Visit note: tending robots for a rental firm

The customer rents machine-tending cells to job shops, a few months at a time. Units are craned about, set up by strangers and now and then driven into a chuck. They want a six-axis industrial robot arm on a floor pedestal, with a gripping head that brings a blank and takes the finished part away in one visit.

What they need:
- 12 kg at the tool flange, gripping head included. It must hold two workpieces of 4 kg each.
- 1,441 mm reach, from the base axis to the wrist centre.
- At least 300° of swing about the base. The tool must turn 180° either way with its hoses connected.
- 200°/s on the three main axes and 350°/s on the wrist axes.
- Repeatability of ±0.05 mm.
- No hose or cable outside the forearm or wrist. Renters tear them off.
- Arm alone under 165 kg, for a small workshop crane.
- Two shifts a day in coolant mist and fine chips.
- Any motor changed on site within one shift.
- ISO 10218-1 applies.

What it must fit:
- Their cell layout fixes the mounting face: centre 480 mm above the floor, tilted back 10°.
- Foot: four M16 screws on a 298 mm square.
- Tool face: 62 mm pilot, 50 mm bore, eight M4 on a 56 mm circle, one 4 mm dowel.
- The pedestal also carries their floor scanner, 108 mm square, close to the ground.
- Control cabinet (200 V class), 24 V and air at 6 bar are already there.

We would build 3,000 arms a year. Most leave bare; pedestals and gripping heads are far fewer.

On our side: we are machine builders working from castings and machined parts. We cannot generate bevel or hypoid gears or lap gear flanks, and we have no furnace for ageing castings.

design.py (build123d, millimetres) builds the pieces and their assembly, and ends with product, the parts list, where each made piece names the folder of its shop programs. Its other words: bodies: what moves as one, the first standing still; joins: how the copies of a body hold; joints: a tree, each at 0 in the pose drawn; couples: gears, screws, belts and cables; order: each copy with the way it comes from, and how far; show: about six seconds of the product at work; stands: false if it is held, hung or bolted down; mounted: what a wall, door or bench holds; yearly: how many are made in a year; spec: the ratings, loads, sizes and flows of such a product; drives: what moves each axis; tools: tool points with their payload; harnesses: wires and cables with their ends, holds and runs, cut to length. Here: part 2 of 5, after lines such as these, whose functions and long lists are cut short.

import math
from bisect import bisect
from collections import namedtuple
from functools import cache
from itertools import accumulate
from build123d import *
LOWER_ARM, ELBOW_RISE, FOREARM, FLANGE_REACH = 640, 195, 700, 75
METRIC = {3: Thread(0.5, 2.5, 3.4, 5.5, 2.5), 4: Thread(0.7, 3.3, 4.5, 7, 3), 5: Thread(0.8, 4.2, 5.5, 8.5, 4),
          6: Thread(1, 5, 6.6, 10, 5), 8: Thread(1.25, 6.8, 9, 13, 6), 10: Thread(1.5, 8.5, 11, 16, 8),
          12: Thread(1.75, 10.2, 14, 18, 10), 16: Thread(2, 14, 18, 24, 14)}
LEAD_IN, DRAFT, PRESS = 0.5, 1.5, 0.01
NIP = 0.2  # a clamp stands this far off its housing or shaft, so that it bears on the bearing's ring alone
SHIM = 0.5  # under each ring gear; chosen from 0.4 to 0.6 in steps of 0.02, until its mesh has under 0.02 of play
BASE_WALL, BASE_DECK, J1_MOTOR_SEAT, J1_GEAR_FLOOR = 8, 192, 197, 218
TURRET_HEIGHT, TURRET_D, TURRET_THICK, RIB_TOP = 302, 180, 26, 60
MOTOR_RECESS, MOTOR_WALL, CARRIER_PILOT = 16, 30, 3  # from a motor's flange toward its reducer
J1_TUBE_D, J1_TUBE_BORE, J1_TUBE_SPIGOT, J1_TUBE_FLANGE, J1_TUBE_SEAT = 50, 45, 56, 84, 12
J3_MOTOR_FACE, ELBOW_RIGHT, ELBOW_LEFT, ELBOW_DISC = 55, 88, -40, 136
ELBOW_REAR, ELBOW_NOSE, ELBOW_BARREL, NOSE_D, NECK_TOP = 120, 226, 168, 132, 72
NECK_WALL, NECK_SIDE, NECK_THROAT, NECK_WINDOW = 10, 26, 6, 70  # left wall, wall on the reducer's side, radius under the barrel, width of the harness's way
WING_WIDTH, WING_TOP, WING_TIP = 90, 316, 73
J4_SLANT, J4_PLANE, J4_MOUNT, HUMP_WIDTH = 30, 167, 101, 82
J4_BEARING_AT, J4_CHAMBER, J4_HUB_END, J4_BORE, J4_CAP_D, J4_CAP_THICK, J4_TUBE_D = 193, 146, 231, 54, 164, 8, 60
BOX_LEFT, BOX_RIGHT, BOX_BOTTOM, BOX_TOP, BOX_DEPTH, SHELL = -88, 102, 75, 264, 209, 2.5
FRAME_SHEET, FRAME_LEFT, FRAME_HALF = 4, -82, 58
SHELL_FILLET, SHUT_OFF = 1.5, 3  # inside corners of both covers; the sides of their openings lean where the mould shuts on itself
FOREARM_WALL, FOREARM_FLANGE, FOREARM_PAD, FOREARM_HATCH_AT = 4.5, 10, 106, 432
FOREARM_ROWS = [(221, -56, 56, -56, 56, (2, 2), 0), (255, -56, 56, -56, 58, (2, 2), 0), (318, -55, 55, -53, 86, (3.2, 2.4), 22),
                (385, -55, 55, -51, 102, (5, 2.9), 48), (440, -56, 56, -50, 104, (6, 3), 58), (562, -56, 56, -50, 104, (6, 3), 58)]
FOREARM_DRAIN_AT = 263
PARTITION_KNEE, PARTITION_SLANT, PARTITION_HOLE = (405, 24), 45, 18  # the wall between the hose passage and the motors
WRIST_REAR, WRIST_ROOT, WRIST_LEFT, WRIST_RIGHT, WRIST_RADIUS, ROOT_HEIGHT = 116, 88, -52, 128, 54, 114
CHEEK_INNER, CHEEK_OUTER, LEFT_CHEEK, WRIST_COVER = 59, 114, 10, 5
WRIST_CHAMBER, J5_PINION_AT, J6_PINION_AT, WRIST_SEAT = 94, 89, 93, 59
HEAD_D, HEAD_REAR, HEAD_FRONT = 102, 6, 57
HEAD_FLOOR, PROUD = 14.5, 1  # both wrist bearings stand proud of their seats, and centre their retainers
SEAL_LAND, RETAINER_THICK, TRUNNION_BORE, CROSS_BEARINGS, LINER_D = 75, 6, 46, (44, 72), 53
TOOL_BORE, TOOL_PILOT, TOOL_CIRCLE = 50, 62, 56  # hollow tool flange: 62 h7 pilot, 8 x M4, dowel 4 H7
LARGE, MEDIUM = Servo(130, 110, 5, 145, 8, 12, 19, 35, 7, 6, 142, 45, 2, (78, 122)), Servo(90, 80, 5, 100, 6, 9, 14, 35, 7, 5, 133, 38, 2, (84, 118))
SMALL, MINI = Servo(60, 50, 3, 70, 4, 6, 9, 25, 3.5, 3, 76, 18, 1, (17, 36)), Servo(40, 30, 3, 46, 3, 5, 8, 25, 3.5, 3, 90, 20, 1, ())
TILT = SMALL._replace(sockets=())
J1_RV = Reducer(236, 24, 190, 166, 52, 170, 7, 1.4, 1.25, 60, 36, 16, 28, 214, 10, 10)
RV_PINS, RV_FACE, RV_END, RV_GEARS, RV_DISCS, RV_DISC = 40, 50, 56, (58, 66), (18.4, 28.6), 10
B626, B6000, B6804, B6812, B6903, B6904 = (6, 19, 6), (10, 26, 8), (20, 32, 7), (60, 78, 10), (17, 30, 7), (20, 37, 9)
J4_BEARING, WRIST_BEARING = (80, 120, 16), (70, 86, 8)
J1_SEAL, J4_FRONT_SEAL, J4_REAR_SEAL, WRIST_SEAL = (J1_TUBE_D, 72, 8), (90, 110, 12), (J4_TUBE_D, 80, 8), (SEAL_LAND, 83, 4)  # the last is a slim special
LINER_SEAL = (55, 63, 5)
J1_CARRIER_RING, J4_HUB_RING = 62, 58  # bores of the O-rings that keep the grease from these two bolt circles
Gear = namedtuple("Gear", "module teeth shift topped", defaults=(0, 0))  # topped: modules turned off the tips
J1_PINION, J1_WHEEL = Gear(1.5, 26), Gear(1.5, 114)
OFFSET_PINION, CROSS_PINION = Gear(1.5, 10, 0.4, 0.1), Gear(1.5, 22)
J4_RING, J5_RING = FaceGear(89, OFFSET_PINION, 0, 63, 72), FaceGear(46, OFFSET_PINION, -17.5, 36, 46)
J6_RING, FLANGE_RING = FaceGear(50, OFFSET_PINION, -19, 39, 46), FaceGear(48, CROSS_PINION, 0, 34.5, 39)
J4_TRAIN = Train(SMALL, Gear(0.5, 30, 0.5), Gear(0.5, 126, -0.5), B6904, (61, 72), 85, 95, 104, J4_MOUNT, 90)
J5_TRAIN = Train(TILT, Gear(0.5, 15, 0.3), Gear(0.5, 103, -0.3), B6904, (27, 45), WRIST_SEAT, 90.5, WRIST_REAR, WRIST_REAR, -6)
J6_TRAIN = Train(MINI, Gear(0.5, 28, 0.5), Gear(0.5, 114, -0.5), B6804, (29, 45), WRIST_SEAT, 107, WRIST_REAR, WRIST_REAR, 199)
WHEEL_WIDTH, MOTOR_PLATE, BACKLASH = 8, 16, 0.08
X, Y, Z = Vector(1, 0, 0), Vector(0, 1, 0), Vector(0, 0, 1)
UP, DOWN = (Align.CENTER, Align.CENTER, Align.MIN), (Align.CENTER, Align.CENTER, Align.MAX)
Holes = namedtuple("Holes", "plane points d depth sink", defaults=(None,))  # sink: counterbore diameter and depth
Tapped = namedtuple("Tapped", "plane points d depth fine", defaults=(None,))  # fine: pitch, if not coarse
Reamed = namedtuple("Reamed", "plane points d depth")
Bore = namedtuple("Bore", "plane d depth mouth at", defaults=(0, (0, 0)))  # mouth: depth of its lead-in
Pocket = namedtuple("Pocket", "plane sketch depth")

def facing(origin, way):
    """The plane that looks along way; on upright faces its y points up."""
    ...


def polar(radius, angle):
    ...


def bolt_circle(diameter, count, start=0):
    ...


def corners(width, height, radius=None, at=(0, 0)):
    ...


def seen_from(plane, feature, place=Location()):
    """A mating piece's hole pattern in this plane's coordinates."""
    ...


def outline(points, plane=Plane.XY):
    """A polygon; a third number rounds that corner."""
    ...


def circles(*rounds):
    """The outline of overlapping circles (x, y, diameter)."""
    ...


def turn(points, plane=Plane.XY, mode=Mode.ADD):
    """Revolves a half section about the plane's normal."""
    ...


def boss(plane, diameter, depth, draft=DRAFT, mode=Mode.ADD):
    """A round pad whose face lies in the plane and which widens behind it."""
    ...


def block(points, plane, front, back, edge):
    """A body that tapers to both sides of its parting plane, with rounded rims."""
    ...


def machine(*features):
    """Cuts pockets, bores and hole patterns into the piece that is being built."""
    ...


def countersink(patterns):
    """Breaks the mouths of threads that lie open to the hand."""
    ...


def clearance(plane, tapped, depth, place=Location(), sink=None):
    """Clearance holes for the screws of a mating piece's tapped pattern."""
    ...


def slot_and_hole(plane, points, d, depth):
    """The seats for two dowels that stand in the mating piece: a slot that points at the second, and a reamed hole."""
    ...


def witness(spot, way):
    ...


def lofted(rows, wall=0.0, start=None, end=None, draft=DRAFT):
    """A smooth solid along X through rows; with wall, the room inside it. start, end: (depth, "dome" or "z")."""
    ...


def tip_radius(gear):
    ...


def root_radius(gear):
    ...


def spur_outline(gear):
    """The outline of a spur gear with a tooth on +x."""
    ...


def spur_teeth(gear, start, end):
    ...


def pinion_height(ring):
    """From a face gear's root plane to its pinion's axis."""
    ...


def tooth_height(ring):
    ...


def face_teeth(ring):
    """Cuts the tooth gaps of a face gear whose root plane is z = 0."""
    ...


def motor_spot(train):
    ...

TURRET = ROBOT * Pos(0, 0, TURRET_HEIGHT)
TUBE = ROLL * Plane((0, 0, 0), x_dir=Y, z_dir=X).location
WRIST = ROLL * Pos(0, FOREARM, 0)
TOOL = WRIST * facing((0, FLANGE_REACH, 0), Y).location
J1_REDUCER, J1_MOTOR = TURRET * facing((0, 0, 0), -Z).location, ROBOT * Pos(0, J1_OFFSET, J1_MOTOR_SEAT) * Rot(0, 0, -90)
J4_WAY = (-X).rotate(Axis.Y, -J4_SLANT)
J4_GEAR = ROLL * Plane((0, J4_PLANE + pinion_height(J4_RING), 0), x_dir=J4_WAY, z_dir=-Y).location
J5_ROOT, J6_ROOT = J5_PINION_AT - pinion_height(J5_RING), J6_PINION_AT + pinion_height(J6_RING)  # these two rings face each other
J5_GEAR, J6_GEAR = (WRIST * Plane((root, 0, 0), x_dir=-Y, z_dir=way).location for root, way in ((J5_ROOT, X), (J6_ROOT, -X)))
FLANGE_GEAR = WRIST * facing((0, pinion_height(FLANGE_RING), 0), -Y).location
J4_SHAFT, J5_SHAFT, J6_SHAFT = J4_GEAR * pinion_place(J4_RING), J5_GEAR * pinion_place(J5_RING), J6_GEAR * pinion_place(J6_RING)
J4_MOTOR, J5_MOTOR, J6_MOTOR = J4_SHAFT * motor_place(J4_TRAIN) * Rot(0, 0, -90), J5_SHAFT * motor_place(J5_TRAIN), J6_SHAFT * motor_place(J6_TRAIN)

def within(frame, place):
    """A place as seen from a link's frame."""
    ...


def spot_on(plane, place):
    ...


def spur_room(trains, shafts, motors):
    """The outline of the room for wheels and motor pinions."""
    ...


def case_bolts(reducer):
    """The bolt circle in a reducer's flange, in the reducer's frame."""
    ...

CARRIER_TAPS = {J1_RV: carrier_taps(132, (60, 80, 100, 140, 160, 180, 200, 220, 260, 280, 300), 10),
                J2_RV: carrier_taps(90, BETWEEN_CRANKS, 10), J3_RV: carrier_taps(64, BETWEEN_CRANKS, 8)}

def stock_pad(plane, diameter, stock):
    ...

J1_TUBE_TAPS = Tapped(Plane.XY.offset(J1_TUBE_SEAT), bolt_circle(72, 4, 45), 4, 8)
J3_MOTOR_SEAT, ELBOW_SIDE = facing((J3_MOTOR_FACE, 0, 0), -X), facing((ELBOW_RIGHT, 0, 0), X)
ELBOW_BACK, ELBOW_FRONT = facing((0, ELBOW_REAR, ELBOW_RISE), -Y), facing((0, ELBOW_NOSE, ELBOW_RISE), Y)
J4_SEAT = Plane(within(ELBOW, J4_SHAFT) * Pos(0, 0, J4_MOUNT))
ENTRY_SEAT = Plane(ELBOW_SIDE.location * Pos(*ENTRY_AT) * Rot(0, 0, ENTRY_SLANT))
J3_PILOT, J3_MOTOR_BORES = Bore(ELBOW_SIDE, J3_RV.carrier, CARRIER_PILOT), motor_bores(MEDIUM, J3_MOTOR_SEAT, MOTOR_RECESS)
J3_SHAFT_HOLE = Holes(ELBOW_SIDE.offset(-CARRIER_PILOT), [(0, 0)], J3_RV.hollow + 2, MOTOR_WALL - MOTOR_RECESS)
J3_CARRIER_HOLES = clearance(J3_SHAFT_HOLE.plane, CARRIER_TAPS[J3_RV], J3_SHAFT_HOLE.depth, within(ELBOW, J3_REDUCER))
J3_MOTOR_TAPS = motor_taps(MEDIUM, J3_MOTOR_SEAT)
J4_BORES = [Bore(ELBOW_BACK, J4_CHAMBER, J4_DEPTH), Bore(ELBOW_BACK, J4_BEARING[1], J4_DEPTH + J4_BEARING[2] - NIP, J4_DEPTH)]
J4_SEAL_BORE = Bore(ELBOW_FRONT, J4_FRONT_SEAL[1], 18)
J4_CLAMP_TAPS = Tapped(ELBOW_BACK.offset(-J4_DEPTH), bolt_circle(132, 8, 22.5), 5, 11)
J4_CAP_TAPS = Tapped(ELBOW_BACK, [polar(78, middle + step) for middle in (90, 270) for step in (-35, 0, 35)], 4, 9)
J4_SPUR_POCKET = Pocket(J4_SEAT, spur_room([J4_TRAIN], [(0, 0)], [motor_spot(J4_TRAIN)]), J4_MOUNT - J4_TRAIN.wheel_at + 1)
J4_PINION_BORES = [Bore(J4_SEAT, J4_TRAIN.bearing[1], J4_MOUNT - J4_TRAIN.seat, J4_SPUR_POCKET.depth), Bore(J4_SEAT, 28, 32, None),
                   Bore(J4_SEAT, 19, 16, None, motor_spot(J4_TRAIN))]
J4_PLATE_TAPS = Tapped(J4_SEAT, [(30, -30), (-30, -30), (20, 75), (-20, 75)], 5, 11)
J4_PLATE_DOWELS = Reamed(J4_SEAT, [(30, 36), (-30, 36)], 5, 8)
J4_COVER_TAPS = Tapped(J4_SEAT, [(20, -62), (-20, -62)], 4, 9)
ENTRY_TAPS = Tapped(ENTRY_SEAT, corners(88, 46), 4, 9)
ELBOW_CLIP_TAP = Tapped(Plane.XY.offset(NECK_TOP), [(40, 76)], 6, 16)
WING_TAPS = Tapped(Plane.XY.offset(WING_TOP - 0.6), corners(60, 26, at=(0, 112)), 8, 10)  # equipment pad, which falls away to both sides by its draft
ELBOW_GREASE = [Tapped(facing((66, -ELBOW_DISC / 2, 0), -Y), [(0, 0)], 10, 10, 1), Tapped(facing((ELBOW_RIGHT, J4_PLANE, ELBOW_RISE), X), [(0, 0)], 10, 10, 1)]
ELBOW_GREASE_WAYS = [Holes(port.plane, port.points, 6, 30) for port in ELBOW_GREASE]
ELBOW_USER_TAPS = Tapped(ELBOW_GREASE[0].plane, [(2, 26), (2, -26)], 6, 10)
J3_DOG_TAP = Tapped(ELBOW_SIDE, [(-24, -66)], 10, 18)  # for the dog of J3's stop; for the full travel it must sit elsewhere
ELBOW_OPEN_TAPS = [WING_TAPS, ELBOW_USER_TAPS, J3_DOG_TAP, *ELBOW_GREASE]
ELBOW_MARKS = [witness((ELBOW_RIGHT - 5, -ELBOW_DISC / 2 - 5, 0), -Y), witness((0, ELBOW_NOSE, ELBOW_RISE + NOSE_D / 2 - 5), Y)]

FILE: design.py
def elbow_outside(stock=0):
    side, hump = facing((0, 0, 0), X), Plane((0, J4_PLANE, ELBOW_RISE), x_dir=J4_WAY, z_dir=Y)
    with BuildPart() as elbow:
        extrude(outline([(56, -56, 14), (100, -50, 40), (207, 60, 50), (207, 190, 14), (ELBOW_REAR + 3, 190, 14), (ELBOW_REAR + 3, NECK_TOP, NECK_THROAT), (56, NECK_TOP, 14)],
                        side.offset(ELBOW_LEFT)), ELBOW_RIGHT - ELBOW_LEFT + stock)  # neck
        fillet(elbow.faces().sort_by(Axis.X)[0].edges(), 12)
        r = ELBOW_DISC / 2
        extrude(outline([(80, -52), (0, -r - 3, 90), (-r, -r + 10, 36), (-r, r, 36), (80, r)], side.offset(J3_MOTOR_FACE)),
                ELBOW_RIGHT - J3_MOTOR_FACE + stock)  # plate between motor and reducer
        extrude(outline(corners(16, 24, 3, (3 - r, 0)), side.offset(ELBOW_RIGHT - 11)), 11 + stock)  # lug for the J3 zero mark
        extrude(side.offset(J3_MOTOR_FACE) * circles((*J3_DOG_TAP.points[0], 22)), ELBOW_RIGHT - J3_MOTOR_FACE + stock)  # boss under the plate
        length = ELBOW_NOSE - ELBOW_REAR
        revolve(ELBOW_BACK * outline([(0, 0), (ELBOW_BARREL / 2, 0), (ELBOW_BARREL / 2 - 1, -88, 25), (NOSE_D / 2, -length), (0, -length)], Plane.XZ), Axis(ELBOW_BACK.origin, Y))
        for seat, diameter in ((ELBOW_BACK, ELBOW_BARREL), (ELBOW_FRONT, NOSE_D), (J3_MOTOR_SEAT, MEDIUM.square + 18)):
            stock_pad(seat, diameter, stock)
        add(block([(J4_MOUNT + 30, -92, 20), (J4_MOUNT + 30, 100, 20), (76, 134, 45), (10, 84, 20), (10, -88, 20)], hump, HUMP_WIDTH / 2, HUMP_WIDTH / 2, 16)
            .split(J4_SEAT.offset(stock), Keep.BOTTOM))  # shoulder round the J4 pinion
        extrude(outline([(BOX_LEFT + 2, 150), (-46, BOX_BOTTOM + 6, 8), (BOX_RIGHT - 2, BOX_BOTTOM + 6, 8), (BOX_RIGHT - 2, BOX_TOP - 2, 8), (BOX_LEFT + 2, BOX_TOP - 2, 8)],
                        facing((0, ELBOW_REAR + 1, 0), -Y)), -8)  # wall that closes the rear cover
        add(block([(WING_TIP, WING_TOP - 9, 4), (ELBOW_REAR + 2, 286, 4), (ELBOW_REAR + 2, 240, 4), (222, 232, 4), (222, 260, 20), (165, 298, 60), (140, WING_TOP, 8), (WING_TIP, WING_TOP, 4)],
                  side, WING_WIDTH / 2, WING_WIDTH / 2, 2))  # wing with the equipment pad
        boss(ELBOW_GREASE[1].plane.offset(stock), 20, 10 + stock)
    return elbow.part


def elbow_room():
    """The neck's hollow, through which the harness reaches the rear cover."""
    side, left, right = facing((0, 0, 0), X), ELBOW_LEFT + NECK_WALL, ELBOW_RIGHT - NECK_SIDE
    with BuildPart() as room:
        extrude(outline([(66, -44, 8), (96, -40, 30), (197, 64, 20), (197, 104, 8), (133, 104, 8), (133, 58, 8), (66, 58, 8)], side.offset(left)), right - left)
        extrude(outline(corners(76, 34, 14), ENTRY_SEAT), NECK_SIDE + 1, both=True)
        extrude(outline(corners(64, 54, 10, (118, 75)), side.offset(right)), -NECK_WINDOW)
        extrude(J4_SEAT * outline([(-40, 10), (-40, -28, 8), (-76, -60, 6), (-86, -60, 6), (-86, 10)], Plane.YZ), 12, both=True)  # pocket in the shoulder
    return room.part


def make_elbow_housing():
    with BuildPart() as elbow:
        add(elbow_outside())
        add(elbow_room(), mode=Mode.SUBTRACT)
        machine(J3_PILOT, *J3_MOTOR_BORES, J3_SHAFT_HOLE, J3_CARRIER_HOLES, J3_MOTOR_TAPS, J3_DOG_TAP, ENTRY_TAPS, *J4_BORES, J4_SEAL_BORE, J4_CLAMP_TAPS, J4_CAP_TAPS)
        machine(J4_SPUR_POCKET, *J4_PINION_BORES, J4_PLATE_TAPS, J4_PLATE_DOWELS, J4_COVER_TAPS)
        machine(*ELBOW_MARKS, ELBOW_CLIP_TAP, WING_TAPS, ELBOW_USER_TAPS, *ELBOW_GREASE, *ELBOW_GREASE_WAYS)
        countersink(ELBOW_OPEN_TAPS)
    return elbow.part


# ======== Wrist housing, about the wrist's centre
WRIST_BACK, WRIST_SIDE = facing((0, -WRIST_REAR, 0), -Y), facing((CHEEK_OUTER, 0, 0), X)
WRIST_INSIDE, CHEEK_SEAT = facing((CHEEK_INNER, 0, 0), -X), facing((WRIST_LEFT, 0, 0), -X)
WRIST_OUTLINE = corners(WRIST_RIGHT - WRIST_LEFT, ROOT_HEIGHT, 13, ((WRIST_RIGHT + WRIST_LEFT) / 2, 0))
WRIST_SHAFTS, WRIST_MOTORS = ([spot_on(WRIST_BACK, within(WRIST, place)) for place in pair] for pair in ((J5_SHAFT, J6_SHAFT), (J5_MOTOR, J6_MOTOR)))
SPUR_POCKET = Pocket(WRIST_BACK, spur_room((J5_TRAIN, J6_TRAIN), WRIST_SHAFTS, WRIST_MOTORS), WRIST_REAR - J5_TRAIN.wheel_at + 1.5)
PINION_BORES = [*[Bore(WRIST_BACK, train.bearing[1], WRIST_REAR - WRIST_SEAT, SPUR_POCKET.depth, spot) for spot, train in zip(WRIST_SHAFTS, (J5_TRAIN, J6_TRAIN))],
                Bore(WRIST_BACK, B626[1] - PRESS, SPUR_POCKET.depth + B626[2], SPUR_POCKET.depth, WRIST_MOTORS[0])]
PINION_WAYS = [Holes(WRIST_BACK, WRIST_SHAFTS, 25, 84), Holes(WRIST_BACK, WRIST_MOTORS[:1], 12, SPUR_POCKET.depth + B626[2] + 4)]
WRIST_PASSAGE = Bore(WRIST_BACK, TOOL_BORE, WRIST_REAR - WRIST_ROOT + 1)
WRIST_TAPS = Tapped(WRIST_BACK, [(x, side * (ROOT_HEIGHT / 2 - 9)) for x in (WRIST_LEFT + 9, WRIST_RIGHT - 9) for side in (1, -1)], 6, 16)
WRIST_DOWELS = Reamed(WRIST_BACK, [(-26, -50), (120, 34)], 6, 9)  # they pass through the motor plate into the forearm
WRIST_PLATE_TAPS = Tapped(WRIST_BACK, [(10, 42), (10, -42)], 4, 10)
RING_CHAMBER = Bore(WRIST_SIDE, WRIST_CHAMBER, CHEEK_OUTER - CHEEK_INNER - 12)
WRIST_COVER_TAPS = Tapped(WRIST_SIDE, bolt_circle(101, 6), 3, 7)
J5_BORES = [Bore(WRIST_INSIDE, WRIST_BEARING[1], WRIST_BEARING[2] - PROUD), Bore(WRIST_INSIDE, 80, 13.5, None)]
RETAINER_BOLTS = bolt_circle(94, 8, 22.5)
J5_RETAINER_TAPS = Tapped(WRIST_INSIDE, RETAINER_BOLTS, 3, 7)
CHEEK_TAPS = Tapped(CHEEK_SEAT, [((WRIST_REAR + WRIST_ROOT) / 2 - 3, z) for z in (-26, 26)], 6, 14)
CHEEK_DOWELS = Reamed(CHEEK_SEAT, [((WRIST_REAR + WRIST_ROOT) / 2 - 3, z) for z in (-10, 10)], 5, 8)
SPUR_GREASE = Tapped(facing((WRIST_RIGHT + 3, -WRIST_ROOT - 11, J6_RING.offset), X), [(0, 0)], 10, 11, 1)  # outlet; the inlet is in the lid
WRIST_MARK = witness((CHEEK_INNER + 4, 0, WRIST_RADIUS), Z)


def wrist_outside(stock=0):
    with BuildPart() as wrist:
        extrude(outline(WRIST_OUTLINE, WRIST_BACK.offset(stock)), WRIST_ROOT - WRIST_REAR - stock)
        with BuildSketch(Plane.YZ.offset(CHEEK_INNER)):  # gear cheek
            Circle(WRIST_RADIUS)
            Rectangle(WRIST_ROOT, 2 * WRIST_RADIUS, align=(Align.MAX, Align.CENTER))
        extrude(amount=CHEEK_OUTER - CHEEK_INNER)
        for seat in (WRIST_SIDE, WRIST_INSIDE):
            stock_pad(seat, 2 * WRIST_RADIUS, stock)
        if stock:
            extrude(outline(corners(WRIST_REAR - WRIST_ROOT, 80, at=((WRIST_REAR + WRIST_ROOT) / 2, 0)), CHEEK_SEAT), stock)
        loft([outline(corners(40, height, 11, (right - 20, 0)), facing((0, -back, 0), -Y))
              for right, height, back in ((WRIST_RIGHT, 2 * WRIST_RADIUS - 2, WRIST_ROOT), (CHEEK_OUTER + 1, 80, WRIST_RADIUS + 2))], ruled=True)  # swell over the pinion bearings
        add(block(corners(24, 92, 8, (CHEEK_INNER - 3, 0)), facing((0, -WRIST_ROOT, 0), -Y), 0, 13, 3))  # rib that holds the J5 motor pinion's bearing
        boss(SPUR_GREASE.plane, 18, 6)
    return wrist.part


def make_wrist_housing():
    with BuildPart() as wrist:
        add(wrist_outside())
        machine(RING_CHAMBER, WRIST_COVER_TAPS, *J5_BORES, J5_RETAINER_TAPS, CHEEK_TAPS, CHEEK_DOWELS)
        machine(SPUR_POCKET, *PINION_BORES, *PINION_WAYS, WRIST_PASSAGE, WRIST_TAPS, WRIST_DOWELS, WRIST_PLATE_TAPS, SPUR_GREASE, WRIST_MARK)
    return wrist.part


# ======== Forearm: x runs along J4, y up, z to the right
FOREARM_END = FOREARM - WRIST_REAR - MOTOR_PLATE
FOREARM_BACK = facing((J4_HUB_END - CARRIER_PILOT, 0, 0), -X)
FOREARM_FRONT = Plane((FOREARM_END, 0, 0), x_dir=Z, z_dir=X)
FOREARM_SIDE = Plane((FOREARM_HATCH_AT, 0, FOREARM_PAD))
FOREARM_BORES = [Bore(FOREARM_BACK, J4_FRONT_SEAL[0], CARRIER_PILOT), Bore(FOREARM_BACK, J4_BORE, 30, CARRIER_PILOT)]
FOREARM_TAPS = Tapped(FOREARM_BACK.offset(-CARRIER_PILOT), bolt_circle(71, 8, 15), 6, 17)
FOREARM_HOLES = clearance(FOREARM_FRONT, WRIST_TAPS, FOREARM_FLANGE, within(TUBE, WRIST))
FOREARM_HATCH_TAPS = Tapped(FOREARM_SIDE, corners(88, 60), 4, 8)
FOREARM_DOWEL_SEATS = slot_and_hole(FOREARM_FRONT, seen_from(FOREARM_FRONT, WRIST_DOWELS, within(TUBE, WRIST)), WRIST_DOWELS.d, FOREARM_FLANGE + 1)
FOREARM_DRAIN = Holes(facing((FOREARM_DRAIN_AT, FOREARM_ROWS[1][1] - 0.5, 0), -Y), [(0, 0)], 6, 8)
FOREARM_MARK = witness((J4_HUB_END + 2, FOREARM_ROWS[0][2] + 0.5, 0), Y)
PARTITION_WAY = Vector(polar(1, 180 - PARTITION_SLANT))
PARTITION = [tuple(Vector(PARTITION_KNEE) + PARTITION_WAY * 120)[:2], PARTITION_KNEE, (FOREARM_END + 20, PARTITION_KNEE[1])]
PARTITION_SEAT = Plane(Plane.XZ.from_local_coords(Vector(PARTITION_KNEE) + PARTITION_WAY * 22), x_dir=Y, z_dir=Z.rotate(Axis.Y, PARTITION_SLANT))


def forearm_outside(stock=0):
    with BuildPart() as forearm:
        add(lofted(FOREARM_ROWS, draft=1))
        split(bisect_by=FOREARM_BACK.offset(stock), keep=Keep.BOTTOM)
        extrude(outline(WRIST_OUTLINE, FOREARM_FRONT.offset(stock)), -FOREARM_FLANGE - stock)
        extrude(outline(corners(104, 76, 10), FOREARM_SIDE.offset(stock)), -14 - stock, taper=-3)
    return forearm.part


def forearm_room():
    """The hose passage, and behind a wall the sealed room of the wrist motors."""
    rows = [*FOREARM_ROWS[:-1], (FOREARM_END + 10, *FOREARM_ROWS[-1][1:])]
    with BuildPart() as room:
        add(lofted(rows, FOREARM_WALL, draft=1))
        split(bisect_by=FOREARM_BACK.offset(1 - FOREARM_BORES[1].depth), keep=Keep.BOTTOM)
        extrude(outline(corners(74, 60, 12), FOREARM_SIDE.offset(-24)), 44, taper=DRAFT)
        extrude(outline(corners(TILT.square + 6, ROOT_HEIGHT - 10, 4, (WRIST_MOTORS[0][0] - 1, 0)), FOREARM_FRONT.offset(10)), -TILT.flange - 12)  # for the motors' flanges
        extrude(outline(folded_strip(PARTITION, FOREARM_WALL), Plane.XZ), ROOT_HEIGHT / 2, both=True, mode=Mode.SUBTRACT)
        boss(PARTITION_SEAT.offset(FOREARM_WALL + 1), PARTITION_HOLE, FOREARM_WALL + 2, 0)
    return room.part


def make_forearm():
    with BuildPart() as forearm:
        add(forearm_outside())
        add(forearm_room(), mode=Mode.SUBTRACT)
        machine(*FOREARM_BORES, FOREARM_TAPS, FOREARM_HOLES, *FOREARM_DOWEL_SEATS, FOREARM_HATCH_TAPS, FOREARM_DRAIN, FOREARM_MARK)
    return forearm.part


# ======== Wrist head, about the wrist's centre
TRUNNION_SHOULDER = CHEEK_INNER - PROUD
TRUNNION_END = TRUNNION_SHOULDER + WRIST_BEARING[2] - 0.5 - NIP
HEAD_FACE, TRUNNION_FACE = facing((0, HEAD_FRONT, 0), Y), facing((TRUNNION_END, 0, 0), X)
PIVOT_FACE = facing((WRIST_LEFT - B6804[2], 0, 0), -X)
HEAD_DEPTH = HEAD_FRONT - HEAD_FLOOR
HEAD_BORES = [Bore(HEAD_FACE, WRIST_BEARING[1], WRIST_BEARING[2] - PROUD), Bore(HEAD_FACE, 80, HEAD_DEPTH, None),
              Bore(HEAD_FACE, LINER_SEAL[1], HEAD_DEPTH + LINER_SEAL[2], HEAD_DEPTH), Bore(HEAD_FACE, LINER_SEAL[0] + 1, HEAD_FRONT - HEAD_REAR + 1, None)]
J6_RETAINER_TAPS = Tapped(HEAD_FACE, RETAINER_BOLTS, 3, 7)
CROSS_BORE = Bore(TRUNNION_FACE, TRUNNION_BORE, TRUNNION_END - 33)
TRUNNION_TAPS = Tapped(TRUNNION_FACE, bolt_circle(58, 8), 4, 11)
TRUNNIONS = [(TRUNNION_FACE, SEAL_LAND, TRUNNION_END - TRUNNION_SHOULDER + RETAINER_THICK + 0.5), (TRUNNION_FACE, WRIST_BEARING[0], TRUNNION_END - TRUNNION_SHOULDER),
             (PIVOT_FACE, B6804[0], B6804[2])]
HEAD_GREASE = [Tapped(facing((0, 24, side * HEAD_D / 2), side * Z), [(0, 0)], 10, 14, 1) for side in (1, -1)]  # inlet and outlet
HEAD_MARKS = [witness((HEAD_D / 2 - 3, 0, 35), Z), witness((0, HEAD_FRONT - 4, HEAD_D / 2), Z)]


def head_outside(stock=0):
    axis, r = facing((0, 0, 0), X), HEAD_D / 2
    with BuildPart() as head:
        revolve(outline([(0, HEAD_REAR), (r, HEAD_REAR, 8), (r, HEAD_FRONT + stock), (0, HEAD_FRONT + stock)]), Axis.Y)
        land = TRUNNION_END - TRUNNIONS[0][2]
        turn([(0, 28.5), (33, 28.5, 4), (35, land), (SEAL_LAND / 2 + stock, land), (SEAL_LAND / 2 + stock, TRUNNION_SHOULDER + stock, LEAD_IN),
              (WRIST_BEARING[0] / 2 + stock, TRUNNION_SHOULDER + stock), (WRIST_BEARING[0] / 2 + stock, TRUNNION_END + stock, LEAD_IN), (0, TRUNNION_END + stock)], axis)
        add(block([(-20, -18, 17), (30, -28, 5), (30, 28, 5), (-20, 18, 17)], axis.offset(-42), 6, 8, 3))  # left ear
        turn([(0, -45), (11.6, -45), (11.6, WRIST_LEFT - stock), (B6804[0] / 2 + stock, WRIST_LEFT - stock),
              (B6804[0] / 2 + stock, PIVOT_FACE.origin.X - stock, LEAD_IN), (0, PIVOT_FACE.origin.X - stock)], axis)
    return head.part


def make_wrist_head():
    with BuildPart() as head:
        add(head_outside())
        machine(*HEAD_BORES, J6_RETAINER_TAPS, CROSS_BORE, TRUNNION_TAPS, *HEAD_GREASE, *HEAD_MARKS)
    return head.part


# ======== Moulded covers; z runs from the rim to the crown
BOX_SEAT = facing((0, ELBOW_REAR + 1, 0), -Y)
BOX_SCREWS = [(22, 243), (7, 200)]
J4_COVER_DEPTH = MOTOR_PLATE + SMALL.body + SMALL.cap + 2 * SHELL


def elbow_cover_body(inset):
    """The cover's outside, or with its wall as the inset, its inside."""
    left, right, bottom, top = BOX_LEFT + inset, BOX_RIGHT - inset, BOX_BOTTOM + inset, BOX_TOP - inset
    with BuildPart() as body:
        extrude(outline([(x, y, 9 - inset) for x, y in ((left, bottom), (right, bottom), (right, top), (left, top))]), BOX_DEPTH - inset, taper=0.6)
        fillet(body.faces().sort_by(Axis.Z)[-1].edges(), 6 - inset)
        loft([outline([(-half - 18 + inset, 240), (half + 18 - inset, 240), (half - inset, crest - inset, 6 - inset), (inset - half, crest - inset, 6 - inset)], Plane.XY.offset(z))
              for z, half, crest in ((0, 48, 282), (62, 44, 280), (130 - inset, 42, 256))], ruled=True)  # hood over the J4 cap
        roof = body.faces().filter_by(lambda face: face.normal_at().Y > 0.99).sort_by(SortBy.AREA)[-1]
        foot = [edge for edge in roof.edges() if abs(edge.center().X) < -left - 12 and 1 < edge.center().Z < 130]
        fillet(foot, SHELL_FILLET + inset)
    return body.part


def elbow_cover_openings():
    """The window for the user panel, which runs on into the slot for the J3 and J4 motor plugs."""
    with BuildPart() as openings:
        extrude(outline([(BOX_LEFT - 12, BOX_BOTTOM - 12), (-8, BOX_BOTTOM - 12), (-8, ELBOW_RISE), (BOX_LEFT - 12, ELBOW_RISE)]), 170, taper=SHUT_OFF)
        extrude(outline(corners(36, 2 * FRAME_HALF + 16, at=(BOX_LEFT + 6, ELBOW_RISE - 2))), BOX_DEPTH - 8, taper=SHUT_OFF)
        extrude(outline(corners(96, 20, at=(24, BOX_BOTTOM - 2))), 62, taper=SHUT_OFF)  # over the neck, for the harness
    return openings.part


def make_elbow_cover():
    with BuildPart() as cover:
        add(elbow_cover_body(0))
        add(elbow_cover_body(SHELL), mode=Mode.SUBTRACT)
        add(elbow_cover_openings(), mode=Mode.SUBTRACT)
        machine(Holes(Plane.XY.offset(BOX_DEPTH), BOX_SCREWS, METRIC[4].clear, SHELL))
    return cover.part


def j4_cover_body(inset):
    half = HUMP_WIDTH / 2
    with BuildPart() as body:
        loft([outline([(side * (width - inset), y, radius - inset) for side, y, radius in
                       ((1, low - inset, 8), (-1, low - inset, 8), (-1, high + inset * slant, crown), (1, high + inset * slant, crown))], Plane.XY.offset(z))
              for z, width, low, high, crown, slant in ((0, half, 86, -92, 22, 1), (38, half - 1, 83, -88, 20, 1.2), (J4_COVER_DEPTH - inset, half - 5, 76, 0, 8, 0.5))], ruled=True)
        fillet(body.faces().sort_by(Axis.Z)[-1].edges(), SHELL + SHELL_FILLET - inset)
    return body.part


def j4_cover_wells(inset):
    """The two screw wells: their walls, or with the inset, their holes."""
    with BuildPart() as wells:
        with Locations(*[(*spot, inset) for spot in J4_COVER_TAPS.points]):
            Cone(7 - inset, 8 - inset, 80, align=UP)
    return wells.part


def j4_cover_room():
    with BuildPart() as room:
        add(j4_cover_body(SHELL))
        add(j4_cover_wells(0), mode=Mode.SUBTRACT)
        roots = [edge for well in room.faces().filter_by(GeomType.CONE) for edge in well.edges() if edge.bounding_box().min.Z > SHELL]
        fillet(roots, SHELL_FILLET)
    return room.part


def j4_cover_notch():
    with BuildPart() as notch:
        extrude(outline(corners(18, 28, at=(-HUMP_WIDTH / 2, motor_spot(J4_TRAIN)[1]))), MOTOR_PLATE + SMALL.sockets[1] + 10, taper=SHUT_OFF)
    return notch.part


def make_j4_motor_cover():
    with BuildPart() as cover:
        add(j4_cover_body(0))
        add(j4_cover_room(), mode=Mode.SUBTRACT)
        add([j4_cover_wells(SHELL), j4_cover_notch()], mode=Mode.SUBTRACT)
        machine(Holes(Plane.XY.offset(SHELL), J4_COVER_TAPS.points, METRIC[4].clear, SHELL))
    return cover.part


# ======== Servo motors with brake and absolute encoder: flange in z = 0, shaft along +z
def octagon(across, z):
    return outline(bolt_circle(across / math.cos(math.pi / 8), 8, 22.5), Plane.XY.offset(z))


def servo_sockets(servo):
    """The mouths of the power and the encoder socket."""
    if not servo.sockets:
        return [facing((0, y, -servo.body - servo.cap - 3), -Z) for y in (-6, 6)]
    aside = 12 if servo == LARGE else 0
    return [facing((x, -servo.square / 2 - 1, -depth), -Y) for x, depth in zip((aside, -aside), servo.sockets)]


def servo_bolts(servo):
    return Holes(Plane.XY, bolt_circle(servo.circle, 4, 45), METRIC[servo.bolt].clear, servo.flange)


def make_servo_stator(servo):
    s, journal = servo.square, servo.shaft / 2 + 2.5
    with BuildPart() as stator:
        extrude(outline(corners(s, s, 0.1 * s + 0.5)), -servo.flange)
        extrude(octagon(s - 2, -servo.flange), servo.flange - servo.body)
        turn([(0, 0), (servo.pilot / 2, 0), (servo.pilot / 2, servo.spigot, LEAD_IN), (0, servo.spigot)])
        if servo.sockets:
            for socket, diameter in zip(servo_sockets(servo), (20, 14)):
                boss(socket, diameter, 8, 0)
        # rooms for the end windings and the rotor, between the two bearing shields, and for the brake behind them
        turn([(0, 6), (journal, 6), *[(r * s if r else journal, -z * servo.body) for r, z in (
            (0, 0.1), (0.42, 0.1), (0.42, 0.2), (0.3, 0.2), (0.3, 0.55), (0.42, 0.55), (0.42, 0.65), (0, 0.65), (0, 0.72), (0.38, 0.72), (0.38, 1))], (0, -servo.body)], mode=Mode.SUBTRACT)
        machine(servo_bolts(servo))
        with Locations(*servo_bearings(servo)):
            Cylinder(journal + 0.09 * s, 0.07 * servo.body, align=UP, mode=Mode.SUBTRACT)
    return stator.part


def servo_bearings(servo):
    return [Pos(0, 0, -share * servo.body) for share in (0.1, 0.72)]


def make_servo_bearing(servo):
    return make_sealed_bearing((servo.shaft + 5, servo.shaft + 5 + 0.18 * servo.square, 0.07 * servo.body), 0.02 * servo.square)


def make_servo_winding(servo):
    with BuildPart() as winding:
        turn([(r * servo.square, -z * servo.body, *edge) for r, z, *edge in (
            (0.26, 0.12), (0.39, 0.12, 1.5), (0.39, 0.2), (0.3, 0.2), (0.3, 0.55), (0.39, 0.55), (0.39, 0.63, 1.5), (0.26, 0.63))])
    return winding.part


def make_servo_rotor(servo):
    s, r, journal, shoulder = servo.square, servo.shaft / 2, servo.shaft / 2 + 2.48, servo.shoulder
    with BuildPart() as rotor:
        # magnets, brake disc and encoder disc on one shaft
        turn([(0, servo.shaft_length), (r, servo.shaft_length, LEAD_IN), (r, shoulder), (journal, shoulder), *[(k * s if k else journal, -z * servo.body) for k, z in (
            (0, 0.11), (0.2, 0.11), (0.2, 0.2), (0.25, 0.2), (0.25, 0.55), (0.2, 0.55), (0.2, 0.64), (0, 0.64), (0, 0.73), (0.33, 0.73), (0.33, 0.77), (0, 0.77),
            (0, 1.04), (0.21, 1.04), (0.21, 1.06))], (0, -1.06 * servo.body)])
        key = corners(servo.key, servo.key, at=(key_top(servo) - servo.key / 2, 0))
        extrude(outline(key, Plane.XY.offset(shoulder + 3)), servo.shaft_length - shoulder - 8)
        machine(shaft_tap(servo))
    return rotor.part


def key_top(servo):
    return servo.shaft / 2 + 0.4 * servo.key


def shaft_tap(servo):
    return Tapped(Plane.XY.offset(servo.shaft_length), [(0, 0)], servo.key, servo.shaft_length - 15)


def make_servo_brake(servo):
    with BuildPart() as brake:
        turn([(r * servo.square, -z * servo.body) for r, z in (
            (0.18, 0.775), (0.36, 0.775), (0.36, 0.81), (0.38, 0.81), (0.38, 0.98), (0.18, 0.98))])
    return brake.part


def make_encoder_board(servo):
    with BuildPart() as board:
        extrude(octagon(encoder_room(servo), -1.06 * servo.body - 3), -1.6)
        with Locations((0, 0, -1.06 * servo.body - 3)), PolarLocations(0.15 * servo.square, 3):
            Box(0.1 * servo.square, 0.1 * servo.square, 2, align=UP)
    return board.part


def encoder_room(servo):
    return servo.square * (0.5 if servo == LARGE else 0.66)


def make_encoder_cap(servo):
    s, rim, end = servo.square, -servo.body, -servo.body - servo.cap
    steps = ((s - 2, rim), (s - 6, rim - 9), (96, rim - 14), (88, end + 7), (74, end)) if servo == LARGE else (
        (s - 2, rim), (s - 3, rim - 0.2 * servo.cap), (0.92 * s, rim - 0.25 * servo.cap), (0.9 * s, end + 0.2 * servo.cap), (0.78 * s, end))
    with BuildPart() as cap:
        loft([octagon(*step) for step in steps], ruled=True)
        extrude(octagon(encoder_room(servo), rim), 3 - servo.cap, mode=Mode.SUBTRACT)
        if servo == LARGE:  # ribs and screw heads
            with Locations((0, 0, rim - 8)), PolarLocations(50, 8, 22.5):
                Cone(2, 7, 22, align=DOWN)
            with Locations((0, 0, rim - 8)), PolarLocations(55, 4, 45):
                Cylinder(3.5, 8, align=DOWN)
        if servo == MEDIUM:  # screw wells
            with Locations((0, 0, rim - 10)), PolarLocations(40, 4, 45):
                Cylinder(6, servo.cap, align=DOWN, mode=Mode.SUBTRACT)
        if not servo.sockets:
            for socket in servo_sockets(servo):
                extrude(outline(corners(12, 9), socket), -4)
    return cap.part


# ======== Two-stage cycloidal reducers: the carrier's face in z = 0, the spur gears at the far end
def crank_radius(reducer):
    return reducer.module * (reducer.sun + reducer.planet) / 2


def cranks(reducer):
    return bolt_circle(2 * crank_radius(reducer), 3)


def posts(reducer):
    return bolt_circle(max(2 * crank_radius(reducer), 0.64 * reducer.pin_circle), 3, 60)


def main_bearing(reducer):
    return reducer.carrier - 10, reducer.body - 8, 9


def make_reducer_case(reducer):
    body, flange, race, ring = reducer.body / 2, reducer.flange / 2, main_bearing(reducer)[1] / 2, reducer.pin_circle / 2
    with BuildPart() as case:
        turn([(race, 4), (body, 4, 1), (body, reducer.flange_from), (flange, reducer.flange_from, 1), (flange, RV_FACE, 1), (body, RV_FACE),
              (body, RV_FACE + 1), (body - 1.6, RV_FACE + 1), (body - 1.6, RV_FACE + 3.6), (body, RV_FACE + 3.6), (body, RV_END, LEAD_IN),
              (race, RV_END), (race, 39), (ring, 39), (ring, 18), (race, 18)])
        with Locations((0, 0, 18.5)), PolarLocations(ring, RV_PINS):
            Cylinder(reducer.pin / 2, 20, align=UP)
        machine(case_bolts(reducer))
        if reducer == J1_RV:
            machine(Holes(facing((0, 0, reducer.flange_from), -Z), case_bolts(reducer).points, 17, 11))
    return case.part


def carrier_ring(reducer):
    """The bore of the O-ring in a carrier's face."""
    return J1_CARRIER_RING if reducer == J1_RV else reducer.carrier - 10


def make_reducer_carrier(reducer):
    r, race, hollow, ring = reducer.carrier / 2, main_bearing(reducer)[0] / 2, reducer.hollow / 2, carrier_ring(reducer) / 2
    with BuildPart() as carrier:
        turn([(hollow, 0), (ring - 0.3, 0), (ring - 0.3, 1.6), (ring + 2.3, 1.6), (ring + 2.3, 0), (r, 0, LEAD_IN), (r, 9), (race, 9), (race, 18), (hollow, 18)])
        turn([(hollow, 39), (race, 39), (race, 48), (race + 3, 48), (race + 3, RV_END), (hollow, RV_END)])  # hold flange
        with Locations(*[(*spot, 18) for spot in posts(reducer)]):
            Cylinder(reducer.post / 2, 21, align=UP)
        machine(CARRIER_TAPS[reducer], Holes(Plane.XY.offset(RV_END), cranks(reducer), reducer.journal, RV_END - 3),
                Holes(Plane.XY.offset(RV_END), posts(reducer), 0.6 * reducer.post, 3))
        if reducer == J1_RV:
            machine(Bore(Plane.XY.offset(RV_END), B6812[1], B6812[2]))
    return carrier.part


def make_sealed_bearing(sizes, gap):
    bore, outside, width = sizes
    inner, outer = (bore + outside) / 4 - gap, (bore + outside) / 4 + gap
    with BuildPart() as bearing:
        turn([(bore / 2 + 0.02, 0), (inner, 0), (inner, gap), (outer, gap), (outer, 0), (outside / 2, 0), (outside / 2, width),
              (outer, width), (outer, width - gap), (inner, width - gap), (inner, width), (bore / 2 + 0.02, width)])
    return bearing.part


def make_main_bearing(reducer):
    return make_sealed_bearing(main_bearing(reducer), 1.5)

def make_crank(reducer):
    with BuildPart() as crank:
        turn([(0, 3.2), (reducer.journal / 2 - 0.03, 3.2), (reducer.journal / 2 - 0.03, RV_GEARS[1]), (reducer.journal / 2 + 2, RV_GEARS[1]),
              (reducer.journal / 2 + 2, RV_GEARS[1] + 1), (reducer.journal / 2, RV_GEARS[1] + 1), (reducer.journal / 2, RV_GEARS[1] + 2), (0, RV_GEARS[1] + 2)])
        with Locations(*[(side * reducer.throw, 0, z) for side, z in zip((1, -1), RV_DISCS)]):
            Cylinder(0.75 * reducer.journal - 0.03, RV_DISC, align=UP)  # eccentric with its needle cage
        spur_teeth(Gear(reducer.module, reducer.planet), *RV_GEARS)
    return crank.part


def make_cycloid_disc(reducer, side):
    points, ring = [], reducer.pin_circle / 2
    for k in range(10 * (RV_PINS - 1)):
        t = 2 * math.pi * k / (10 * (RV_PINS - 1))
        pin, swing = Vector(math.cos(t), math.sin(t)) * ring, Vector(math.cos(RV_PINS * t), math.sin(RV_PINS * t)) * reducer.throw
        points.append((pin - swing - (pin - swing * RV_PINS).normalized() * (reducer.pin / 2 + 0.15)) * side)
    with BuildPart() as disc:
        with BuildSketch():
            with BuildLine():
                add([Edge.make_spline([*points, points[0]][k:k + 11]) for k in range(0, len(points), 10)])
            make_face()
            Circle(reducer.hollow / 2 + reducer.throw + 1, mode=Mode.SUBTRACT)
            with Locations(*cranks(reducer)):
                Circle(0.75 * reducer.journal, mode=Mode.SUBTRACT)
            with Locations(*posts(reducer)):
                Circle(reducer.post / 2 + reducer.throw + 0.5, mode=Mode.SUBTRACT)
        extrude(amount=RV_DISC)
    return disc.part


CENTRE_FLANGE, CENTRE_END = 76, TURRET_HEIGHT - J1_GEAR_FLOOR + B6812[2]
CENTRE_TAPS = Tapped(Plane.XY.offset(CENTRE_FLANGE), bolt_circle(80, 6), 5, 7)


def make_centre_gear():
    journal = B6812[0] / 2
    with BuildPart() as gear:
        turn([(0, RV_END - B6812[2]), (journal, RV_END - B6812[2], LEAD_IN), (journal, RV_END), (journal + 2, RV_END), (journal + 2, CENTRE_FLANGE - 7), (46, CENTRE_FLANGE - 7),
              (46, CENTRE_FLANGE), (journal + 2, CENTRE_FLANGE), (journal + 2, CENTRE_END - B6812[2]), (journal, CENTRE_END - B6812[2]), (journal, CENTRE_END, LEAD_IN), (0, CENTRE_END)])
        spur_teeth(Gear(J1_RV.module, J1_RV.sun), RV_GEARS[0] - 1, RV_GEARS[1] + 1)
        machine(CENTRE_TAPS, Holes(Plane.XY.offset(CENTRE_END), [(0, 0)], J1_TUBE_D + 3, CENTRE_END))
    return gear.part


# ======== Gears of J1 to J3
CENTRE = J1_REDUCER * Rot(0, 0, 180 / J1_RV.sun)
J1_WHEEL_WEB, J1_WHEEL_WIDTH = 6, 13
J1_WHEEL_PLACE = CENTRE * facing((0, 0, CENTRE_FLANGE + J1_WHEEL_WEB), -Z).location
J1_WHEEL_SECTION = [(32, 0, LEAD_IN), (tip_radius(J1_WHEEL), 0), (tip_radius(J1_WHEEL), J1_WHEEL_WIDTH), (76, J1_WHEEL_WIDTH), (76, J1_WHEEL_WEB), (32, J1_WHEEL_WEB, LEAD_IN)]
J1_WHEEL_HOLES = clearance(facing((0, 0, 0), -Z), CENTRE_TAPS, J1_WHEEL_WEB, within(J1_WHEEL_PLACE, CENTRE), (10.5, 2))
J1_PINION_TEETH = (22, LARGE.shaft_length + 1)
J1_PINION_SECTION = [(LARGE.shaft / 2, LARGE.shoulder, LEAD_IN), (16, LARGE.shoulder, LEAD_IN), (16, J1_PINION_TEETH[0]), (tip_radius(J1_PINION), J1_PINION_TEETH[0]),
                     (tip_radius(J1_PINION), J1_PINION_TEETH[1], 1), (LARGE.shaft / 2, J1_PINION_TEETH[1])]
INPUT_TEETH, INPUT_KEYWAY_END = (MOTOR_WALL + RV_GEARS[0] - 2, MOTOR_WALL + RV_GEARS[1] + 1), 32


def hob(gear, start, end):
    """Cuts a spur gear's tooth gaps into its blank."""
    with BuildSketch(Plane.XY.offset(start)) as gaps:
        Circle(tip_radius(gear) + 1)
        add(spur_outline(gear), mode=Mode.SUBTRACT)
    extrude(gaps.sketch, end - start, dir=Z, mode=Mode.SUBTRACT)


def keyway(width, reach, start, end):
    extrude(outline(corners(reach, width, at=(reach / 2, 0)), Plane.XY.offset(start)), end - start, mode=Mode.SUBTRACT)


def servo_keyway(servo, end):
    return servo.key, key_top(servo) + 0.2, servo.shoulder, end


def make_j1_wheel():
    with BuildPart() as wheel:
        turn(J1_WHEEL_SECTION)
        hob(J1_WHEEL, 0, J1_WHEEL_WIDTH)
        machine(J1_WHEEL_HOLES)
    return wheel.part


def make_j1_pinion():
    with BuildPart() as pinion:
        turn(J1_PINION_SECTION)
        hob(J1_PINION, *J1_PINION_TEETH)
        keyway(*servo_keyway(LARGE, J1_PINION_TEETH[1]))
    return pinion.part


def input_gear_section(reducer, servo):
    gear, socket, bolt = Gear(reducer.module, reducer.sun), servo.shaft_length + 1, METRIC[servo.key].clear / 2
    sleeve, stem = reducer.hollow / 2 - 1, root_radius(gear) - 0.25
    return [(servo.shaft / 2, servo.shoulder, LEAD_IN), (sleeve, servo.shoulder, LEAD_IN), (sleeve, socket + 5, 1.5), (stem, socket + 5), (stem, INPUT_TEETH[0]),
            (tip_radius(gear), INPUT_TEETH[0]), (tip_radius(gear), INPUT_TEETH[1], 1), (bolt, INPUT_TEETH[1]), (bolt, socket), (servo.shaft / 2, socket)]


def keyway_relief(reducer, servo):
    """The cross hole into which the slotting tool runs out at the end of an input gear's blind keyway."""
    sleeve = reducer.hollow / 2 - 1
    return Holes(facing((sleeve, 0, INPUT_KEYWAY_END), X), [(0, 0)], servo.key + 1, sleeve - 3)


def make_input_gear(reducer, servo):
    with BuildPart() as gear:
        turn(input_gear_section(reducer, servo))
        hob(Gear(reducer.module, reducer.sun), *INPUT_TEETH)
        machine(keyway_relief(reducer, servo))
        keyway(*servo_keyway(servo, INPUT_KEYWAY_END))
    return gear.part


# ======== Gears of the wrist axes
# The motor pinions are keyed and held by an end screw. Those of J4 and J6 sit on the shaft; that of J5 stands ahead of it and has a bearing at its nose.
MOTOR_PINION_END, J5_PINION_TEETH = SMALL.shaft_length + 1, (33.5, MOTOR_PLATE + SPUR_POCKET.depth)
J5_PINION_END, J5_PINION_SLEEVE, J5_PINION_NECK, J5_PINION_NOSE = J5_PINION_TEETH[1] + B626[2], 8, 3.2, B626[0] / 2 - 0.005
J5_PINION_SECTION = [(TILT.shaft / 2, TILT.shoulder, 0.3), (J5_PINION_SLEEVE, TILT.shoulder, 0.3), (J5_PINION_SLEEVE, TILT.shaft_length + 2.3, 2.5),
                     (J5_PINION_NECK, TILT.shaft_length + 2.3), (J5_PINION_NECK, J5_PINION_TEETH[0]), (tip_radius(J5_TRAIN.pinion), J5_PINION_TEETH[0]),
                     (tip_radius(J5_TRAIN.pinion), J5_PINION_TEETH[1], LEAD_IN), (J5_PINION_NOSE, J5_PINION_TEETH[1]), (J5_PINION_NOSE, J5_PINION_END, 0.3),
                     (1.6, J5_PINION_END), (1.6, TILT.shaft_length + 0.3), (TILT.shaft / 2, TILT.shaft_length + 0.3)]
J5_PINION_RELIEF = Holes(facing((J5_PINION_SLEEVE, 0, TILT.shaft_length - 3), X), [(0, 0)], TILT.key + 1, J5_PINION_SLEEVE - 2)


def motor_pinion_section(train):
    bore, tip, start = train.servo.shaft / 2, tip_radius(train.pinion), train.servo.shoulder
    return [(bore, start, 0.3), (tip, start), (tip, MOTOR_PINION_END, LEAD_IN), (bore, MOTOR_PINION_END)]


def make_motor_pinion(train):
    with BuildPart() as pinion:
        turn(motor_pinion_section(train))
        hob(train.pinion, train.servo.shoulder, MOTOR_PINION_END)
        keyway(*servo_keyway(train.servo, MOTOR_PINION_END))
    return pinion.part


def make_j5_motor_pinion():
    with BuildPart() as pinion:
        turn(J5_PINION_SECTION)
        hob(J5_TRAIN.pinion, *J5_PINION_TEETH)
        machine(J5_PINION_RELIEF)
        keyway(*servo_keyway(TILT, J5_PINION_RELIEF.plane.origin.Z))
    return pinion.part


def pinion_shaft_section(train):
    tip, neck, journal, tail = tip_radius(OFFSET_PINION), 6.2, train.bearing[0] / 2, B6000[0] / 2
    (start, teeth_end), wheel_end, shoulder, end = train.teeth, train.wheel_at + WHEEL_WIDTH, train.seat + train.bearing[2], train.tail_at + B6000[2]
    body, passing = journal + 1.5, (J5_TRAIN.wheel_at - 2, J5_TRAIN.wheel_at + WHEEL_WIDTH + 2)
    waist = [(body, passing[0]), (9, passing[0]), (9, passing[1]), (body, passing[1])] if train == J6_TRAIN else []  # it clears the J5 wheel
    return [(0, start), (tip, start, 1.5), (tip, teeth_end), (neck, teeth_end), (neck, train.seat - 4), (neck + 2, train.seat), (journal, train.seat, 0.3),
            (journal, shoulder), (body, shoulder), *waist, (body, train.wheel_at), (tip_radius(train.wheel), train.wheel_at), (tip_radius(train.wheel), wheel_end, LEAD_IN),
            (tail + 1.5, wheel_end), (tail + 1.5, train.tail_at), (tail, train.tail_at), (tail, end, 0.3), (0, end)]


def make_pinion_shaft(train):
    with BuildPart() as shaft:
        turn(pinion_shaft_section(train))
        hob(OFFSET_PINION, *train.teeth)
        hob(train.wheel, train.wheel_at, train.wheel_at + WHEEL_WIDTH)
    return shaft.part


def crown(ring):
    """The part of a face gear's half section that carries the teeth, from outside in."""
    return [(ring.outer, tooth_height(ring)), (ring.inner, tooth_height(ring)), (ring.inner, 0)]


J4_RING_BACK = J4_PLANE + pinion_height(J4_RING) - J4_BEARING_AT + SHIM
J4_RING_SECTION = [(J4_BORE / 2, J4_RING_BACK - 3, LEAD_IN), (J4_BEARING[0] / 2, J4_RING_BACK - 3, LEAD_IN), (J4_BEARING[0] / 2, J4_RING_BACK), (46, J4_RING_BACK), (46, -10),
                   (60, -5.5), (J4_RING.outer, -5.5, LEAD_IN), *crown(J4_RING), (42, 0), (42, -3), (J4_BORE / 2, -3)]
J4_RING_HOLES = clearance(Plane.XY.offset(-3), FOREARM_TAPS, -J4_RING_BACK, within(J4_GEAR, TUBE))
RING_SHOULDER, CROSS_SEAT = 38.5, (B6903[1] - PRESS) / 2  # radii: on a wrist bearing's inner ring, and round the cross shaft's bearings
J5_RING_BACK, J5_RING_STEP, J5_RING_END = (x - J5_ROOT for x in (TRUNNION_SHOULDER + WRIST_BEARING[2] + SHIM, TRUNNION_END + NIP, CROSS_BEARINGS[0]))
J5_RING_SECTION = [(13, J5_RING_END + B6903[2]), (CROSS_SEAT, J5_RING_END + B6903[2]), (CROSS_SEAT, J5_RING_END, 0.3), (TRUNNION_BORE / 2 - 0.02, J5_RING_END, LEAD_IN),
                   (TRUNNION_BORE / 2 - 0.02, J5_RING_STEP), (WRIST_BEARING[0] / 2 - 0.1, J5_RING_STEP), (WRIST_BEARING[0] / 2 - 0.1, J5_RING_BACK),
                   (RING_SHOULDER, J5_RING_BACK), (RING_SHOULDER, -6), (J5_RING.outer, -6), *crown(J5_RING),
                   (CROSS_SEAT, 0, 0.3), (CROSS_SEAT, CROSS_BEARINGS[1] - J5_ROOT), (13, CROSS_BEARINGS[1] - J5_ROOT)]
J5_RING_GRIP, FLANGE_RING_GRIP = 8, 19
J5_RING_HOLES = clearance(Plane.XY, TRUNNION_TAPS, -J5_RING_STEP, within(J5_GEAR, WRIST), (7.5, J5_ROOT - TRUNNION_END - J5_RING_GRIP))
CROSS_SHOULDER, CROSS_END, CROSS_KEY, CROSS_TAIL, J6_HUB = CROSS_BEARINGS[1] + B6903[2], 106.5, (5, 20), 14, 13
J6_RING_BACK, J6_RING_END, J6_RING_BORE = -4.5, J6_ROOT - CROSS_SHOULDER - SHIM, (CROSS_TAIL - PRESS) / 2
J6_RING_SECTION = [(J6_RING_BORE, J6_RING_BACK), (J6_RING.outer, J6_RING_BACK, LEAD_IN), *crown(J6_RING), (J6_HUB, 0), (J6_HUB, J6_RING_END, 3), (J6_RING_BORE, J6_RING_END, LEAD_IN)]
J6_RING_KEYWAY = (CROSS_KEY[0], CROSS_TAIL / 2 + 2.3, J6_RING_BACK, J6_RING_END)
J6_RING_HOLES = Holes(Plane.XY, TRUNNION_TAPS.points, 8, -J6_RING_BACK)  # for the J5 ring gear's screws and their key, for the grease, and for a puller
FLANGE_RING_BACK = pinion_height(FLANGE_RING) - HEAD_FRONT - PROUD + WRIST_BEARING[2] + SHIM
FLANGE_RING_SECTION = [(LINER_D / 2 + 0.2, FLANGE_RING_BACK - 2.5), (WRIST_BEARING[0] / 2, FLANGE_RING_BACK - 2.5, LEAD_IN), (WRIST_BEARING[0] / 2, FLANGE_RING_BACK),
                       (FLANGE_RING.outer, FLANGE_RING_BACK, LEAD_IN), *crown(FLANGE_RING), (LINER_D / 2 + 0.2, 0, LEAD_IN)]
FLANGE_TAIL = pinion_height(FLANGE_RING) - FLANGE_RING_BACK + 2.5 + NIP - FLANGE_REACH
FLANGE_RING_TAPS = Tapped(facing((0, 0, FLANGE_TAIL), -Z), bolt_circle(62, 8), 3, 7)
FLANGE_RING_HOLES = clearance(Plane.XY, FLANGE_RING_TAPS, 2.5 - FLANGE_RING_BACK, within(FLANGE_GEAR, TOOL), (6, 2.5 + NIP - FLANGE_RING_BACK - FLANGE_RING_GRIP))


def make_ring_gear(ring, half_section, holes, key=None):
    with BuildPart() as gear:
        turn(half_section)
        machine(holes)
        if key:
            keyway(*key)
        face_teeth(ring)
    return gear.part


CROSS_TEETH = (34, 41)
CROSS_SHAFT_SECTION = [(0, CROSS_TEETH[0]), (tip_radius(CROSS_PINION), CROSS_TEETH[0], 1), (tip_radius(CROSS_PINION), CROSS_TEETH[1]), (10, CROSS_TEETH[1]), (10, CROSS_BEARINGS[0]),
                       (B6903[0] / 2, CROSS_BEARINGS[0]), (B6903[0] / 2, CROSS_SHOULDER, 0.3), (CROSS_TAIL / 2, CROSS_SHOULDER), (CROSS_TAIL / 2, CROSS_END, LEAD_IN), (0, CROSS_END)]
CROSS_KEY_SEAT = Pocket(facing((CROSS_TAIL / 2, 0, (CROSS_SHOULDER + CROSS_END) / 2), X), SlotOverall(CROSS_KEY[1], CROSS_KEY[0], rotation=90), 3)
CROSS_TAP = Tapped(Plane.XY.offset(CROSS_END), [(0, 0)], 5, 11)


def make_cross_shaft():
    with BuildPart() as shaft:
        turn(CROSS_SHAFT_SECTION)
        hob(CROSS_PINION, *CROSS_TEETH)
        machine(CROSS_KEY_SEAT, CROSS_TAP)
    return shaft.part


def make_cross_key():
    with BuildPart() as key:
        with BuildSketch():
            SlotOverall(*CROSS_KEY[::-1])
        extrude(amount=CROSS_KEY[0])
        chamfer([edge for face in key.faces().filter_by(Axis.Z) for edge in face.edges()], 0.3)
    return key.part


# ======== Turned pieces: a half section and the holes in it
Turned = namedtuple("Turned", "section features")


def sealed_spigot(diameter):
    """A spigot with an O-ring groove, from its end up to z = 0."""
    r = diameter / 2 - 0.03
    return [(r, -6, LEAD_IN), (r, -4.3), (r - 1.57, -4.3), (r - 1.57, -1.65), (r, -1.65), (r, 0)]


J1_TUBE_PLACE = TURRET * J1_TUBE_TAPS.plane.location
J1_TUBE_END = BASE_DECK - 4 - TURRET_HEIGHT - J1_TUBE_SEAT
J1_TUBE = Turned([(J1_TUBE_BORE / 2, J1_TUBE_END, 1), (J1_TUBE_D / 2, J1_TUBE_END, 1), (J1_TUBE_D / 2, -6), *sealed_spigot(J1_TUBE_SPIGOT),
                  (J1_TUBE_FLANGE / 2, 0, LEAD_IN), (J1_TUBE_FLANGE / 2, 4), (J1_TUBE_BORE / 2, 4, 2.5)],
                 [clearance(Plane.XY.offset(4), J1_TUBE_TAPS, 4, within(J1_TUBE_PLACE, TURRET))])
J4_HUB_PLACE = J4_GEAR * facing((0, 0, J4_RING_BACK - SHIM), -Z).location
J4_HUB_START, J4_HUB_LENGTH = 3 - SHIM + NIP, J4_HUB_END - J4_BEARING_AT
J4_HUB_GROOVE = Pocket(facing((0, 0, J4_HUB_START), -Z), circles((0, 0, J4_HUB_RING + 4)) - circles((0, 0, J4_HUB_RING - 2)), 1.35)
J4_HUB = Turned([(J4_BORE / 2, J4_HUB_START, LEAD_IN), (J4_BEARING[0] / 2, J4_HUB_START, LEAD_IN), (J4_BEARING[0] / 2, J4_BEARING[2]), (J4_FRONT_SEAL[0] / 2, J4_BEARING[2], 1.5),
                 (J4_FRONT_SEAL[0] / 2, J4_HUB_LENGTH, LEAD_IN), (J4_BORE / 2, J4_HUB_LENGTH, LEAD_IN)],
                [clearance(Plane.XY.offset(J4_HUB_LENGTH), FOREARM_TAPS, J4_HUB_LENGTH - J4_HUB_START, within(J4_HUB_PLACE, TUBE)), J4_HUB_GROOVE])
J4_CLAMP = Turned([(53, 0, LEAD_IN), (J4_CHAMBER / 2 - 1, 0, 1), (J4_CHAMBER / 2 - 1, 5), (53, 5)], [Holes(Plane.XY.offset(5), J4_CLAMP_TAPS.points, METRIC[5].clear, 5)])
J4_TUBE_END = J4_PLANE + pinion_height(J4_RING) - ELBOW_REAR + 15
J4_TUBE = Turned([(J4_BORE / 2, -3), (41.85, -3, LEAD_IN), (41.85, 1), (J4_TUBE_D / 2, 1), (J4_TUBE_D / 2, J4_TUBE_END, 1.2), (J4_BORE / 2, J4_TUBE_END, 1.2)],
                 [clearance(Plane.XY.offset(1), FOREARM_TAPS, 4, within(J4_GEAR, TUBE))])
